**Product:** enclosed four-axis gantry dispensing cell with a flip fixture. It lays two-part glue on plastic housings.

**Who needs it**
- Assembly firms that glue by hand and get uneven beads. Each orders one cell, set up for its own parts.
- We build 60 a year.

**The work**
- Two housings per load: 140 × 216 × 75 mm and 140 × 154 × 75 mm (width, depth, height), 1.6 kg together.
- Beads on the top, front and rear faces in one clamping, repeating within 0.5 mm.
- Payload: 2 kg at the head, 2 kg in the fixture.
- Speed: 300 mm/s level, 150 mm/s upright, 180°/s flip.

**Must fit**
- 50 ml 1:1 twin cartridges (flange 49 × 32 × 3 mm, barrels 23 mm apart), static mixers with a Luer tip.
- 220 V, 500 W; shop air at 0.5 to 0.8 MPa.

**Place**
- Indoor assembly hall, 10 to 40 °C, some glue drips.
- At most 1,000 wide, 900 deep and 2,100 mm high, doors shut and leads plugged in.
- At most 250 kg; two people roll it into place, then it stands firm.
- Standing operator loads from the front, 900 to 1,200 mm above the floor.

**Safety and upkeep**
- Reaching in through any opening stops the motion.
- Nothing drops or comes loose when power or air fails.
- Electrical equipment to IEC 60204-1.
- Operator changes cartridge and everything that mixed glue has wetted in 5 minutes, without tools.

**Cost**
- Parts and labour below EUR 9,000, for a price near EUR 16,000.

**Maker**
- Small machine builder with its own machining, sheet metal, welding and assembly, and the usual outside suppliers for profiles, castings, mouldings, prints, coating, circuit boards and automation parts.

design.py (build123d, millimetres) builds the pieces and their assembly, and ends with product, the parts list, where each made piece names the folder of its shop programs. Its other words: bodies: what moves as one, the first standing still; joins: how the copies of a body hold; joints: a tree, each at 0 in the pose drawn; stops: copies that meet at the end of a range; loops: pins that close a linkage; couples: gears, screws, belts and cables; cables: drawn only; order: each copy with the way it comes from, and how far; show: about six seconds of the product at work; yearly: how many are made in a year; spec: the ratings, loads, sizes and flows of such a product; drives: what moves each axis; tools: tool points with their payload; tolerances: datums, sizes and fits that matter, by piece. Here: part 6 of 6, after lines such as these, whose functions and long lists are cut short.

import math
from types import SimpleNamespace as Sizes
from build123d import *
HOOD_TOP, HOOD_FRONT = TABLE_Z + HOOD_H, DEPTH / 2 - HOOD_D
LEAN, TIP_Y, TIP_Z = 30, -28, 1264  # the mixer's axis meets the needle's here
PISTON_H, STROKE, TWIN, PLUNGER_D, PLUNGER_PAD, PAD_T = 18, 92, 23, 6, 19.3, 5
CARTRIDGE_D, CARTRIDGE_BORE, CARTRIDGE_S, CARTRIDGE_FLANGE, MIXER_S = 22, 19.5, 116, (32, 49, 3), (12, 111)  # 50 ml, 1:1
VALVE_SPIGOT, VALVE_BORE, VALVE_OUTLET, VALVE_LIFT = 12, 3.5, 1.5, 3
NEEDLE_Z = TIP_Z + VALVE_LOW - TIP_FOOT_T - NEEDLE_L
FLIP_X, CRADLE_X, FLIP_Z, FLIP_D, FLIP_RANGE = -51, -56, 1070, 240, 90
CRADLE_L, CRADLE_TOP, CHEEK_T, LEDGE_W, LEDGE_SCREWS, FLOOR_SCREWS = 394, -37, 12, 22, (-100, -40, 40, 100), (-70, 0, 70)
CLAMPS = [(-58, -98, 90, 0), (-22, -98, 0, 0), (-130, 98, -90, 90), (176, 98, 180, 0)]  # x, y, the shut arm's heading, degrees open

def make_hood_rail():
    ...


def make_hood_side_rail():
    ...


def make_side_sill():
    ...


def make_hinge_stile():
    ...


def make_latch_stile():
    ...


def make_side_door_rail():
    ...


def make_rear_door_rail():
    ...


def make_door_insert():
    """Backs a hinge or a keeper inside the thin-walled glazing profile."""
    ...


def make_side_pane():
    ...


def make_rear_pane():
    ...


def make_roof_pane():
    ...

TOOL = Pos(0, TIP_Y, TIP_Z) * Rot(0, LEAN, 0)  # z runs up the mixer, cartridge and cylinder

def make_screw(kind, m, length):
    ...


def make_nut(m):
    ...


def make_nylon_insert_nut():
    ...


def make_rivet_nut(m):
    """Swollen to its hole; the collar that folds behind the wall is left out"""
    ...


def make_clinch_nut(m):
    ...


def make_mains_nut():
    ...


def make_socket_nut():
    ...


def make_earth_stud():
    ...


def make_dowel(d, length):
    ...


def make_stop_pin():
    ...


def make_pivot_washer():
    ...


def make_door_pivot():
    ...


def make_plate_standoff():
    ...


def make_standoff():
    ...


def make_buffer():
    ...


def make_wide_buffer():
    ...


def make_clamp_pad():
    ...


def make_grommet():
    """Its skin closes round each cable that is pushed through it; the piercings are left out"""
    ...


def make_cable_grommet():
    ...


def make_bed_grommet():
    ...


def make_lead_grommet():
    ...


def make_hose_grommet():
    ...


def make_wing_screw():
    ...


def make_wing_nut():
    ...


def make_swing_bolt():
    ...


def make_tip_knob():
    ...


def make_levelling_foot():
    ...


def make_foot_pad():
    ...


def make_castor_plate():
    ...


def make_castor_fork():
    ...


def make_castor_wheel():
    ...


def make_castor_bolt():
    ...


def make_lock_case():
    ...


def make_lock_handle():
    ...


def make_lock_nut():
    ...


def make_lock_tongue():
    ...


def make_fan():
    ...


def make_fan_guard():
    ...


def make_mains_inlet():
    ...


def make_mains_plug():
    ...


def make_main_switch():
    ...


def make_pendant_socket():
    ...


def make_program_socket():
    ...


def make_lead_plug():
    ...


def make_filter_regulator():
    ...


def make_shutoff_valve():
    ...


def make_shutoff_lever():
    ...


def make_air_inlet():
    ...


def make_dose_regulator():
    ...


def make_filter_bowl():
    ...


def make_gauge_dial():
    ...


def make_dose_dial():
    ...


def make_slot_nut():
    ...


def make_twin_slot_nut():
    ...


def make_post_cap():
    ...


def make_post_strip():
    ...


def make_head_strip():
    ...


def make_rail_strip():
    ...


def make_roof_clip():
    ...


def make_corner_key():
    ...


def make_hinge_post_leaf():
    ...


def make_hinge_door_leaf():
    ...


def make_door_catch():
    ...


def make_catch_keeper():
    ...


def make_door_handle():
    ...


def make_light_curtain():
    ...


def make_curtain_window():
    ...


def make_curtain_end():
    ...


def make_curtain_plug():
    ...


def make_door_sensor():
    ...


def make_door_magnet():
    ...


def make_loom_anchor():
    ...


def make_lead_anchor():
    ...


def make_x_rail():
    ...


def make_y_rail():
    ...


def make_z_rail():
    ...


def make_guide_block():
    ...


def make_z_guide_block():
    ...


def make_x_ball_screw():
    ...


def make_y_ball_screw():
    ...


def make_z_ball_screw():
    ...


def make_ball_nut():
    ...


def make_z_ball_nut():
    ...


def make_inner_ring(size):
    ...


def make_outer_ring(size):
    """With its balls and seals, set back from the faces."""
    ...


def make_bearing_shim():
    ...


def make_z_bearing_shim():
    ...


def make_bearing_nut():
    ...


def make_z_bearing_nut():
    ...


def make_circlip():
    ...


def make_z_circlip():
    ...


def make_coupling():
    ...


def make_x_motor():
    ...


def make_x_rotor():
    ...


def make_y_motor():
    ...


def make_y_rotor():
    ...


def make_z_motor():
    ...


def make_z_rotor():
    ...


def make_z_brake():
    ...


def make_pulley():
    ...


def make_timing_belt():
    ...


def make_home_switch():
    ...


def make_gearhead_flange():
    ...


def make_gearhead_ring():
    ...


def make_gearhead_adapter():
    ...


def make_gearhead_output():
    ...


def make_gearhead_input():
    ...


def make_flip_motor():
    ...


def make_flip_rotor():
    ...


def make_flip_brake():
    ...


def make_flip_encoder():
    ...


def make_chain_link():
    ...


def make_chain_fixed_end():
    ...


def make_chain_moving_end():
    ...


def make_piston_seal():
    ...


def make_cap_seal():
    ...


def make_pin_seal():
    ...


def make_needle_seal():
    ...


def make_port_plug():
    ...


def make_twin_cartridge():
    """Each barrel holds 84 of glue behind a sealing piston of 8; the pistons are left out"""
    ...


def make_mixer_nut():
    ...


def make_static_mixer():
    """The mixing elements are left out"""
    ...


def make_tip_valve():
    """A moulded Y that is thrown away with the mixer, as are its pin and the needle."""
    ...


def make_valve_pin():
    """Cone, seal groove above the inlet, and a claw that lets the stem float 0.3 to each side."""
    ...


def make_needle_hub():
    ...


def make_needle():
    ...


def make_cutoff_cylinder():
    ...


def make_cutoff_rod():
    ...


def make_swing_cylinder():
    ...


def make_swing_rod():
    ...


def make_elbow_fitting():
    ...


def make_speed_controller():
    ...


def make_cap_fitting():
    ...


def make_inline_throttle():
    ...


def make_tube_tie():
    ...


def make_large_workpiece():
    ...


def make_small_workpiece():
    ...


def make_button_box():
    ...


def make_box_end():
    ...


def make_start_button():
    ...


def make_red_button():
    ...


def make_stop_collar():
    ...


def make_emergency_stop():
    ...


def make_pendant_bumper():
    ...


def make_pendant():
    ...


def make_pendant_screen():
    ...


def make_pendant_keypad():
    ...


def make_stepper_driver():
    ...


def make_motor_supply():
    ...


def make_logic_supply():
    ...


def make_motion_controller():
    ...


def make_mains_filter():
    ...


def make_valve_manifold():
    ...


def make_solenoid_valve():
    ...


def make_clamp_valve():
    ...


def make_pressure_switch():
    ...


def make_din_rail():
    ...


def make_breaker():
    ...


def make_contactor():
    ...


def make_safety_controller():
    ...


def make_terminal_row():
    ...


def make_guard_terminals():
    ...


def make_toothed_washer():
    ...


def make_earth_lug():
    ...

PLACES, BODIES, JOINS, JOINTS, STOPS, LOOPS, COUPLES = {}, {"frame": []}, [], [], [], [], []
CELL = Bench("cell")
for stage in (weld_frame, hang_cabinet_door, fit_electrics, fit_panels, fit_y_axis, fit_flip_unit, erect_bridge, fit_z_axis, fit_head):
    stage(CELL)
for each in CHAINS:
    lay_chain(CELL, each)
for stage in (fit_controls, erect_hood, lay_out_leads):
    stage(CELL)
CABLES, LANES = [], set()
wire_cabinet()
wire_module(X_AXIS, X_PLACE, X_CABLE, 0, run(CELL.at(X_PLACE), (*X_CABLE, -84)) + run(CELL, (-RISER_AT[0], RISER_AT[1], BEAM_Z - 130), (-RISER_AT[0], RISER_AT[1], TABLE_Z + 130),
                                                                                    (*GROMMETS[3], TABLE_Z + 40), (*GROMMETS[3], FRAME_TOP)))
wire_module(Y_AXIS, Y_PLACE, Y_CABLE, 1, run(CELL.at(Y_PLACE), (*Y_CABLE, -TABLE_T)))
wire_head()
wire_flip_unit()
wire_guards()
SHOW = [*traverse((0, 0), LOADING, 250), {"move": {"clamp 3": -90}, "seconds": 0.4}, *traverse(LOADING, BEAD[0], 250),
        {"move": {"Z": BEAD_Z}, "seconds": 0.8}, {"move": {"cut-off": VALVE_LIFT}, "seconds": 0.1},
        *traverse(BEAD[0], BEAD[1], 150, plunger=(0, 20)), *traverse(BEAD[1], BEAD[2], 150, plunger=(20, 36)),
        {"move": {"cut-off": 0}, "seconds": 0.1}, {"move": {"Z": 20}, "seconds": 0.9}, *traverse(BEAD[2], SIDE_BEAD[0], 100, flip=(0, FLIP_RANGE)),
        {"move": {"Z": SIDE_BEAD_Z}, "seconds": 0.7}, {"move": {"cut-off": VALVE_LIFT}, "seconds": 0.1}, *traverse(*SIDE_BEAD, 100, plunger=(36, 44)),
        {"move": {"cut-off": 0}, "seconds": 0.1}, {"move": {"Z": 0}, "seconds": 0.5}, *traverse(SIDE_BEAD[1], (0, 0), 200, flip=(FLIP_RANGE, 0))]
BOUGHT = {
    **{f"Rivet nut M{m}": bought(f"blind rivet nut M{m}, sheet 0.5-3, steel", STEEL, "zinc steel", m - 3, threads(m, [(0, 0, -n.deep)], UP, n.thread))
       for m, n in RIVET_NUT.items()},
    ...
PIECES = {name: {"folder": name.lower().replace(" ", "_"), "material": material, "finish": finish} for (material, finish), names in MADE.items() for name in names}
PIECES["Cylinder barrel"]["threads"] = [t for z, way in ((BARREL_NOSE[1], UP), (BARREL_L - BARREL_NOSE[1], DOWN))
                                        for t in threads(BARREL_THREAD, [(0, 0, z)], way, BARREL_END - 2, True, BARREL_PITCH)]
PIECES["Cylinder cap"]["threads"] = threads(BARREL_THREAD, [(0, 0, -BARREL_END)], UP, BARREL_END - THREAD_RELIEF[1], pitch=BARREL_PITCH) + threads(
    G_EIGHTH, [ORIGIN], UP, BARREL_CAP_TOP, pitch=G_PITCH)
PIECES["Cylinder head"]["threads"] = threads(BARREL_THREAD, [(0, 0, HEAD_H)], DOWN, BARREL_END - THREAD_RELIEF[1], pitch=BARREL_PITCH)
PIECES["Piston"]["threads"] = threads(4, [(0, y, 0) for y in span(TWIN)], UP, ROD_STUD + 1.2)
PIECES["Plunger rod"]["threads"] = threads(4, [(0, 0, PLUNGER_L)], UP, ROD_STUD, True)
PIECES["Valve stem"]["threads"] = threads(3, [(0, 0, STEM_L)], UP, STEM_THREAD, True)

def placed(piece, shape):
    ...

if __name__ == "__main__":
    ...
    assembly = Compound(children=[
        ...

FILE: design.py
        *placed("Side sill", make_side_sill()),  # Side sill
        *placed("Hood side rail", make_hood_side_rail()),  # Hood side rail
        *placed("Hood rail", make_hood_rail()),  # Hood rail
        *placed("Roof pane", make_roof_pane()),  # Roof pane
        *placed("Hinge stile", make_hinge_stile()),  # Hinge stile
        *placed("Door insert", make_door_insert()),  # Door insert
        *placed("Latch stile", make_latch_stile()),  # Latch stile
        *placed("Side door rail", make_side_door_rail()),  # Side door rail
        *placed("Side pane", make_side_pane()),  # Side pane
        *placed("Rear door rail", make_rear_door_rail()),  # Rear door rail
        *placed("Rear pane", make_rear_pane()),  # Rear pane
        *placed("Castor plate", make_castor_plate()),  # Castor plate
        *placed("Castor fork", make_castor_fork()),  # Castor fork
        *placed("Castor wheel", make_castor_wheel()),  # Castor wheel
        *placed("Castor bolt", make_castor_bolt()),  # Castor bolt
        *placed("Levelling foot", make_levelling_foot()),  # Levelling foot
        *placed("Foot pad", make_foot_pad()),  # Foot pad
        *placed("Dowel 5x16", make_dowel(5, 16)),  # Dowel 5x16
        *placed("Grommet", make_grommet()),  # Grommet
        *placed("Cable grommet", make_cable_grommet()),  # Cable grommet
        *placed("Rivet nut M5", make_rivet_nut(5)),  # Rivet nut M5
        *placed("Pivot washer", make_pivot_washer()),  # Pivot washer
        *placed("Earth stud", make_earth_stud()),  # Earth stud
        *placed("Earth lug", make_earth_lug()),  # Earth lug
        *placed("Toothed washer", make_toothed_washer()),  # Toothed washer
        *placed("Nut M5", make_nut(5)),  # Nut M5
        *placed("Door pivot", make_door_pivot()),  # Door pivot
        *placed("Lock case", make_lock_case()),  # Lock case
        *placed("Lock handle", make_lock_handle()),  # Lock handle
        *placed("Lock nut", make_lock_nut()),  # Lock nut
        *placed("Lock tongue", make_lock_tongue()),  # Lock tongue
        *placed("Clinch nut M3", make_clinch_nut(3)),  # Clinch nut M3
        *placed("Clinch nut M4", make_clinch_nut(4)),  # Clinch nut M4
        *placed("Plate standoff", make_plate_standoff()),  # Plate standoff
        *placed("Motor supply", make_motor_supply()),  # Motor supply
        *placed("Logic supply", make_logic_supply()),  # Logic supply
        *placed("Stepper driver", make_stepper_driver()),  # Stepper driver
        *placed("Motion controller", make_motion_controller()),  # Motion controller
        *placed("Mains filter", make_mains_filter()),  # Mains filter
        *placed("Valve manifold", make_valve_manifold()),  # Valve manifold
        *placed("Solenoid valve", make_solenoid_valve()),  # Solenoid valve
        *placed("Clamp valve", make_clamp_valve()),  # Clamp valve
        *placed("Pressure switch", make_pressure_switch()),  # Pressure switch
        *placed("Port plug", make_port_plug()),  # Port plug
        *placed("DIN rail", make_din_rail()),  # DIN rail
        *placed("Breaker", make_breaker()),  # Breaker
        *placed("Contactor", make_contactor()),  # Contactor
        *placed("Terminal row", make_terminal_row()),  # Terminal row
        *placed("Safety controller", make_safety_controller()),  # Safety controller
        *placed("Guard terminals", make_guard_terminals()),  # Guard terminals
        *placed("Standoff", make_standoff()),  # Standoff
        *placed("Pendant socket", make_pendant_socket()),  # Pendant socket
        *placed("Program socket", make_program_socket()),  # Program socket
        *placed("Socket nut", make_socket_nut()),  # Socket nut
        *placed("Lead plug", make_lead_plug()),  # Lead plug
        *placed("Rivet nut M4", make_rivet_nut(4)),  # Rivet nut M4
        *placed("Mains inlet", make_mains_inlet()),  # Mains inlet
        *placed("Mains nut", make_mains_nut()),  # Mains nut
        *placed("Main switch", make_main_switch()),  # Main switch
        *placed("Mains plug", make_mains_plug()),  # Mains plug
        *placed("Fan", make_fan()),  # Fan
        *placed("Fan guard", make_fan_guard()),  # Fan guard
        *placed("Nylon insert nut", make_nylon_insert_nut()),  # Nylon insert nut
        *placed("Hose grommet", make_hose_grommet()),  # Hose grommet
        *placed("Filter regulator", make_filter_regulator()),  # Filter regulator
        *placed("Filter bowl", make_filter_bowl()),  # Filter bowl
        *placed("Gauge dial", make_gauge_dial()),  # Gauge dial
        *placed("Shutoff valve", make_shutoff_valve()),  # Shutoff valve
        *placed("Shutoff lever", make_shutoff_lever()),  # Shutoff lever
        *placed("Air inlet", make_air_inlet()),  # Air inlet
        *placed("Dose regulator", make_dose_regulator()),  # Dose regulator
        *placed("Dose dial", make_dose_dial()),  # Dose dial
        *placed("Y rail", make_y_rail()),  # Y rail
        *placed("Guide block", make_guide_block()),  # Guide block
        *placed("Y ball screw", make_y_ball_screw()),  # Y ball screw
        *placed("Ball nut", make_ball_nut()),  # Ball nut
        *placed("Inner ring 7001", make_inner_ring("7001")),  # Inner ring 7001
        *placed("Outer ring 7001", make_outer_ring("7001")),  # Outer ring 7001
        *placed("Bearing shim", make_bearing_shim()),  # Bearing shim
        *placed("Buffer", make_buffer()),  # Buffer
        *placed("Wide buffer", make_wide_buffer()),  # Wide buffer
        *placed("Inner ring 6000", make_inner_ring("6000")),  # Inner ring 6000
        *placed("Outer ring 6000", make_outer_ring("6000")),  # Outer ring 6000
        *placed("Circlip", make_circlip()),  # Circlip
        *placed("Bearing nut", make_bearing_nut()),  # Bearing nut
        *placed("Home switch", make_home_switch()),  # Home switch
        *placed("Coupling", make_coupling()),  # Coupling
        *placed("Y motor", make_y_motor()),  # Y motor
        *placed("Y rotor", make_y_rotor()),  # Y rotor
        *placed("Bed grommet", make_bed_grommet()),  # Bed grommet
        *placed("Small workpiece", make_small_workpiece()),  # Small workpiece
        *placed("Large workpiece", make_large_workpiece()),  # Large workpiece
        *placed("Swing cylinder", make_swing_cylinder()),  # Swing cylinder
        *placed("Swing rod", make_swing_rod()),  # Swing rod
        *placed("Clamp pad", make_clamp_pad()),  # Clamp pad
        *placed("Elbow fitting", make_elbow_fitting()),  # Elbow fitting
        *placed("Speed controller", make_speed_controller()),  # Speed controller
        *placed("Stop pin", make_stop_pin()),  # Stop pin
        *placed("Inner ring 6805", make_inner_ring("6805")),  # Inner ring 6805
        *placed("Outer ring 6805", make_outer_ring("6805")),  # Outer ring 6805
        *placed("Gearhead flange", make_gearhead_flange()),  # Gearhead flange
        *placed("Gearhead ring", make_gearhead_ring()),  # Gearhead ring
        *placed("Gearhead adapter", make_gearhead_adapter()),  # Gearhead adapter
        *placed("Gearhead output", make_gearhead_output()),  # Gearhead output
        *placed("Gearhead input", make_gearhead_input()),  # Gearhead input
        *placed("Flip motor", make_flip_motor()),  # Flip motor
        *placed("Flip brake", make_flip_brake()),  # Flip brake
        *placed("Flip encoder", make_flip_encoder()),  # Flip encoder
        *placed("Flip rotor", make_flip_rotor()),  # Flip rotor
        *placed("X rail", make_x_rail()),  # X rail
        *placed("X ball screw", make_x_ball_screw()),  # X ball screw
        *placed("X motor", make_x_motor()),  # X motor
        *placed("X rotor", make_x_rotor()),  # X rotor
        *placed("Lead grommet", make_lead_grommet()),  # Lead grommet
        *placed("Z rail", make_z_rail()),  # Z rail
        *placed("Z guide block", make_z_guide_block()),  # Z guide block
        *placed("Z ball screw", make_z_ball_screw()),  # Z ball screw
        *placed("Z ball nut", make_z_ball_nut()),  # Z ball nut
        *placed("Inner ring 708", make_inner_ring("708")),  # Inner ring 708
        *placed("Outer ring 708", make_outer_ring("708")),  # Outer ring 708
        *placed("Z bearing shim", make_z_bearing_shim()),  # Z bearing shim
        *placed("Inner ring 698", make_inner_ring("698")),  # Inner ring 698
        *placed("Outer ring 698", make_outer_ring("698")),  # Outer ring 698
        *placed("Z circlip", make_z_circlip()),  # Z circlip
        *placed("Z bearing nut", make_z_bearing_nut()),  # Z bearing nut
        *placed("Z motor", make_z_motor()),  # Z motor
        *placed("Z brake", make_z_brake()),  # Z brake
        *placed("Z rotor", make_z_rotor()),  # Z rotor
        *placed("Pulley", make_pulley()),  # Pulley
        *placed("Timing belt", make_timing_belt()),  # Timing belt
        *placed("Dowel 5x12", make_dowel(5, 12)),  # Dowel 5x12
        *placed("Tip knob", make_tip_knob()),  # Tip knob
        *placed("Cutoff cylinder", make_cutoff_cylinder()),  # Cutoff cylinder
        *placed("Cutoff rod", make_cutoff_rod()),  # Cutoff rod
        *placed("Nut M3", make_nut(3)),  # Nut M3
        *placed("Swing bolt", make_swing_bolt()),  # Swing bolt
        *placed("Piston seal", make_piston_seal()),  # Piston seal
        *placed("Cap seal", make_cap_seal()),  # Cap seal
        *placed("Cap fitting", make_cap_fitting()),  # Cap fitting
        *placed("Twin cartridge", make_twin_cartridge()),  # Twin cartridge
        *placed("Wing screw", make_wing_screw()),  # Wing screw
        *placed("Mixer nut", make_mixer_nut()),  # Mixer nut
        *placed("Static mixer", make_static_mixer()),  # Static mixer
        *placed("Tip valve", make_tip_valve()),  # Tip valve
        *placed("Valve pin", make_valve_pin()),  # Valve pin
        *placed("Pin seal", make_pin_seal()),  # Pin seal
        *placed("Needle seal", make_needle_seal()),  # Needle seal
        *placed("Needle hub", make_needle_hub()),  # Needle hub
        *placed("Needle", make_needle()),  # Needle
        *placed("Wing nut", make_wing_nut()),  # Wing nut
        *placed("Chain fixed end", make_chain_fixed_end()),  # Chain fixed end
        *placed("Chain link", make_chain_link()),  # Chain link
        *placed("Chain moving end", make_chain_moving_end()),  # Chain moving end
        *placed("Button box", make_button_box()),  # Button box
        *placed("Box end", make_box_end()),  # Box end
        *placed("Start button", make_start_button()),  # Start button
        *placed("Red button", make_red_button()),  # Red button
        *placed("Stop collar", make_stop_collar()),  # Stop collar
        *placed("Emergency stop", make_emergency_stop()),  # Emergency stop
        *placed("Door sensor", make_door_sensor()),  # Door sensor
        *placed("Loom anchor", make_loom_anchor()),  # Loom anchor
        *placed("Lead anchor", make_lead_anchor()),  # Lead anchor
        *placed("Twin slot nut", make_twin_slot_nut()),  # Twin slot nut
        *placed("Slot nut", make_slot_nut()),  # Slot nut
        *placed("Roof clip", make_roof_clip()),  # Roof clip
        *placed("Post cap", make_post_cap()),  # Post cap
        *placed("Door catch", make_door_catch()),  # Door catch
        *placed("Light curtain", make_light_curtain()),  # Light curtain
        *placed("Curtain window", make_curtain_window()),  # Curtain window
        *placed("Curtain end", make_curtain_end()),  # Curtain end
        *placed("Curtain plug", make_curtain_plug()),  # Curtain plug
        *placed("Post strip", make_post_strip()),  # Post strip
        *placed("Head strip", make_head_strip()),  # Head strip
        *placed("Rail strip", make_rail_strip()),  # Rail strip
        *placed("Hinge post leaf", make_hinge_post_leaf()),  # Hinge post leaf
        *placed("Hinge door leaf", make_hinge_door_leaf()),  # Hinge door leaf
        *placed("Corner key", make_corner_key()),  # Corner key
        *placed("Catch keeper", make_catch_keeper()),  # Catch keeper
        *placed("Door handle", make_door_handle()),  # Door handle
        *placed("Door magnet", make_door_magnet()),  # Door magnet
        *placed("Pendant bumper", make_pendant_bumper()),  # Pendant bumper
        *placed("Pendant", make_pendant()),  # Pendant
        *placed("Pendant screen", make_pendant_screen()),  # Pendant screen
        *placed("Pendant keypad", make_pendant_keypad()),  # Pendant keypad
        *placed("Inline throttle", make_inline_throttle()),  # Inline throttle
        *placed("Tube tie", make_tube_tie()),  # Tube tie
        *placed("Button screw M3x4", make_screw("Button", 3, 4)),  # Button screw M3x4
        *placed("Button screw M3x6", make_screw("Button", 3, 6)),  # Button screw M3x6
        *placed("Button screw M3x8", make_screw("Button", 3, 8)),  # Button screw M3x8
        *placed("Button screw M3x12", make_screw("Button", 3, 12)),  # Button screw M3x12
        *placed("Button screw M4x5", make_screw("Button", 4, 5)),  # Button screw M4x5
        *placed("Button screw M4x8", make_screw("Button", 4, 8)),  # Button screw M4x8
        *placed("Button screw M4x10", make_screw("Button", 4, 10)),  # Button screw M4x10
        *placed("Button screw M4x12", make_screw("Button", 4, 12)),  # Button screw M4x12
        *placed("Button screw M4x16", make_screw("Button", 4, 16)),  # Button screw M4x16
        *placed("Button screw M4x35", make_screw("Button", 4, 35)),  # Button screw M4x35
        *placed("Button screw M5x10", make_screw("Button", 5, 10)),  # Button screw M5x10
        *placed("Button screw M5x12", make_screw("Button", 5, 12)),  # Button screw M5x12
        *placed("Button screw M5x16", make_screw("Button", 5, 16)),  # Button screw M5x16
        *placed("Button screw M5x40", make_screw("Button", 5, 40)),  # Button screw M5x40
        *placed("Button screw M8x16", make_screw("Button", 8, 16)),  # Button screw M8x16
        *placed("Cap screw M3x6", make_screw("Cap", 3, 6)),  # Cap screw M3x6
        *placed("Cap screw M3x8", make_screw("Cap", 3, 8)),  # Cap screw M3x8
        *placed("Cap screw M3x10", make_screw("Cap", 3, 10)),  # Cap screw M3x10
        *placed("Cap screw M3x12", make_screw("Cap", 3, 12)),  # Cap screw M3x12
        *placed("Cap screw M3x35", make_screw("Cap", 3, 35)),  # Cap screw M3x35
        *placed("Cap screw M4x10", make_screw("Cap", 4, 10)),  # Cap screw M4x10
        *placed("Cap screw M4x12", make_screw("Cap", 4, 12)),  # Cap screw M4x12
        *placed("Cap screw M4x14", make_screw("Cap", 4, 14)),  # Cap screw M4x14
        *placed("Cap screw M4x16", make_screw("Cap", 4, 16)),  # Cap screw M4x16
        *placed("Cap screw M4x20", make_screw("Cap", 4, 20)),  # Cap screw M4x20
        *placed("Cap screw M4x30", make_screw("Cap", 4, 30)),  # Cap screw M4x30
        *placed("Cap screw M5x12", make_screw("Cap", 5, 12)),  # Cap screw M5x12
        *placed("Cap screw M5x16", make_screw("Cap", 5, 16)),  # Cap screw M5x16
        *placed("Cap screw M5x20", make_screw("Cap", 5, 20)),  # Cap screw M5x20
        *placed("Cap screw M5x30", make_screw("Cap", 5, 30)),  # Cap screw M5x30
        *placed("Cap screw M6x12", make_screw("Cap", 6, 12)),  # Cap screw M6x12
        *placed("Cap screw M8x20", make_screw("Cap", 8, 20)),  # Cap screw M8x20
        *placed("Cap screw M8x75", make_screw("Cap", 8, 75)),  # Cap screw M8x75
        *placed("Countersunk screw M3x10", make_screw("Countersunk", 3, 10)),  # Countersunk screw M3x10
        *placed("Countersunk screw M4x20", make_screw("Countersunk", 4, 20)),  # Countersunk screw M4x20
        *placed("Countersunk screw M5x12", make_screw("Countersunk", 5, 12)),  # Countersunk screw M5x12
        *placed("Countersunk screw M5x16", make_screw("Countersunk", 5, 16)),  # Countersunk screw M5x16
        *placed("Countersunk screw M5x20", make_screw("Countersunk", 5, 20)),  # Countersunk screw M5x20
        *placed("Countersunk screw M8x25", make_screw("Countersunk", 8, 25)),  # Countersunk screw M8x25
        *placed("Panel screw M4x12", make_screw("Panel", 4, 12)),  # Panel screw M4x12
        *placed("Set screw M3x5", make_screw("Set", 3, 5)),  # Set screw M3x5
        *placed("Set screw M4x8", make_screw("Set", 4, 8)),  # Set screw M4x8
        *placed("Set screw M4x16", make_screw("Set", 4, 16)),  # Set screw M4x16
    ])

product = {
    "name": "Enclosed four-axis gantry dispensing robot cell with flip fixture",
    "yearly": 60,
    "pieces": {**PIECES, **BOUGHT},
    "bodies": BODIES,
    "joins": JOINS,
    "joints": JOINTS,
    "stops": STOPS,
    "loops": LOOPS,
    "couples": COUPLES,
    "drives": [  # rated: a third of a stepper's holding torque at 900 rpm, half at the flip motor's 300; efficiency 0.9; air at 0.5 MPa
        {"joint": "X", "by": ["X motor-1", "X rotor-1"], "rated": 110, "peak": 330, "speed": 300},
        {"joint": "Y", "by": ["Y motor-1", "Y rotor-1"], "rated": 170, "peak": 530, "speed": 300},
        {"joint": "Z", "by": ["Z motor-1", "Z rotor-1"], "rated": 220, "peak": 650, "speed": 150, "brake": True},
        {"joint": "flip", "by": ["Flip motor-1", "Flip rotor-1"], "rated": 9, "peak": 18, "speed": 180, "brake": True},
        # Air drives the plunger down only, at this speed only when dry; a fresh cartridge pushes it back
        {"joint": "plunger", "by": ["Cylinder barrel-1", "Piston-1"], "rated": 360, "peak": 400, "speed": 30},
        {"joint": "cut-off", "by": ["Cutoff cylinder-1", "Cutoff rod-1"], "rated": 40, "peak": 55, "speed": 100},
        *[{"joint": f"clamp {k}", "by": [f"Swing cylinder-{k}", f"Swing rod-{k}"], "rated": 0.5, "peak": 0.7, "speed": 300} for k in range(1, len(CLAMPS) + 1)],
    ],
    "tools": [{"on": "Needle-1", "at": [0, TIP_Y, NEEDLE_Z], "payload_kg": 2},
              {"on": "Cradle floor-1", "at": [CRADLE_X, 0, FLIP_Z + CRADLE_TOP], "payload_kg": 2}],
    # Mains, 220 V 2.5 A: inlet, main switch, 6 A breaker, filter; earth from the inlet to its own stud on the plate,
    # and from the rail's earth terminals to studs on the frame, the cabinet door and the power panel.
    # 48 V 7.3 A: motor supply, two contactors in series, terminal row, to the four stepper drivers (5.6 A each).
    # 24 V 4.2 A, of which 3.2 A are drawn: logic supply, terminal row, to motion controller, safety controller, guards,
    # the drivers' logic and the interface board (fused 2.5 A).
    # X motor 2.8 A: driver 1, up the right post. Y motor 3 A: driver 2, through the table.
    # Z motor 2.8 A: driver 3, X chain. Flip motor 4 A and its encoder: driver 4, right Y chain.
    # Home switches: controller inputs; X and Y beside their motor cables, Z in the X chain, flip in the left Y chain.
    # Z brake (X chain), flip brake (right Y chain) and eleven valve coils: outputs of the interface board, which also feeds the two fans.
    # Button box, light curtain and four door sensors land on the guard terminals. From there start, pause and home go to the motion
    # controller, as does the pressure switch; stop button, curtain and doors each have a two-channel input of the safety controller.
    # A tripped guard takes the 24 V from valves and brakes and drops the drivers' enable and both contactors, after 0.1 s in which
    # the motion controller brakes the axes; the drivers keep their count, so the cycle can go on. The contactors' mirror contacts
    # are checked before each restart. The curtain does not cover the lowest 420 of the opening.
    # With no current the clamp valves centre and the arms stay as they are, the dump valve vents the manifold and the glue cylinder,
    # and the cut-off shuts. The side button feeds the clamps' opening coils alone, which then only lets their air out.
    # Air, 0.5 MPa: shut-off valve, filter regulator, non-return valve, then the pilots and the cut-off valve, and through the dump valve
    # the clamp valves and the dose regulator; three tubes in the X chain to the head, eight in the left Y chain to the clamps.
    "cables": CABLES,
    "order": CELL.steps,
    "tolerances": {"together": [["Table", "Y body"], ["Table", "Post foot"], ["Y carriage", "Saddle"], ["Saddle", "Flip base"], ["Flip base", "Flip upright"],
                                ["Flip base", "Drive upright"], ["Cradle cheek", "Cradle ledge"], ["Cradle ledge", "Cradle floor"]]},
    "show": SHOW,
    "spec": {"size": [None, None, HOOD_TOP], "grams": 180000,
             "volts": 220, "watts": 500, "loads": [{"in": "Cylinder barrel-1", "bar": 8}],
             "flows": [{"of": "glue", "bar": 7, "in": CELL.at(TOOL).point((0, TWIN / 2, CARTRIDGE_S + STROKE / 2)), "out": [0, TIP_Y, NEEDLE_Z + 1],
                        "open": {"cut-off": VALVE_LIFT}, "shut": {"cut-off": 0}, "bore": 1}]},
}
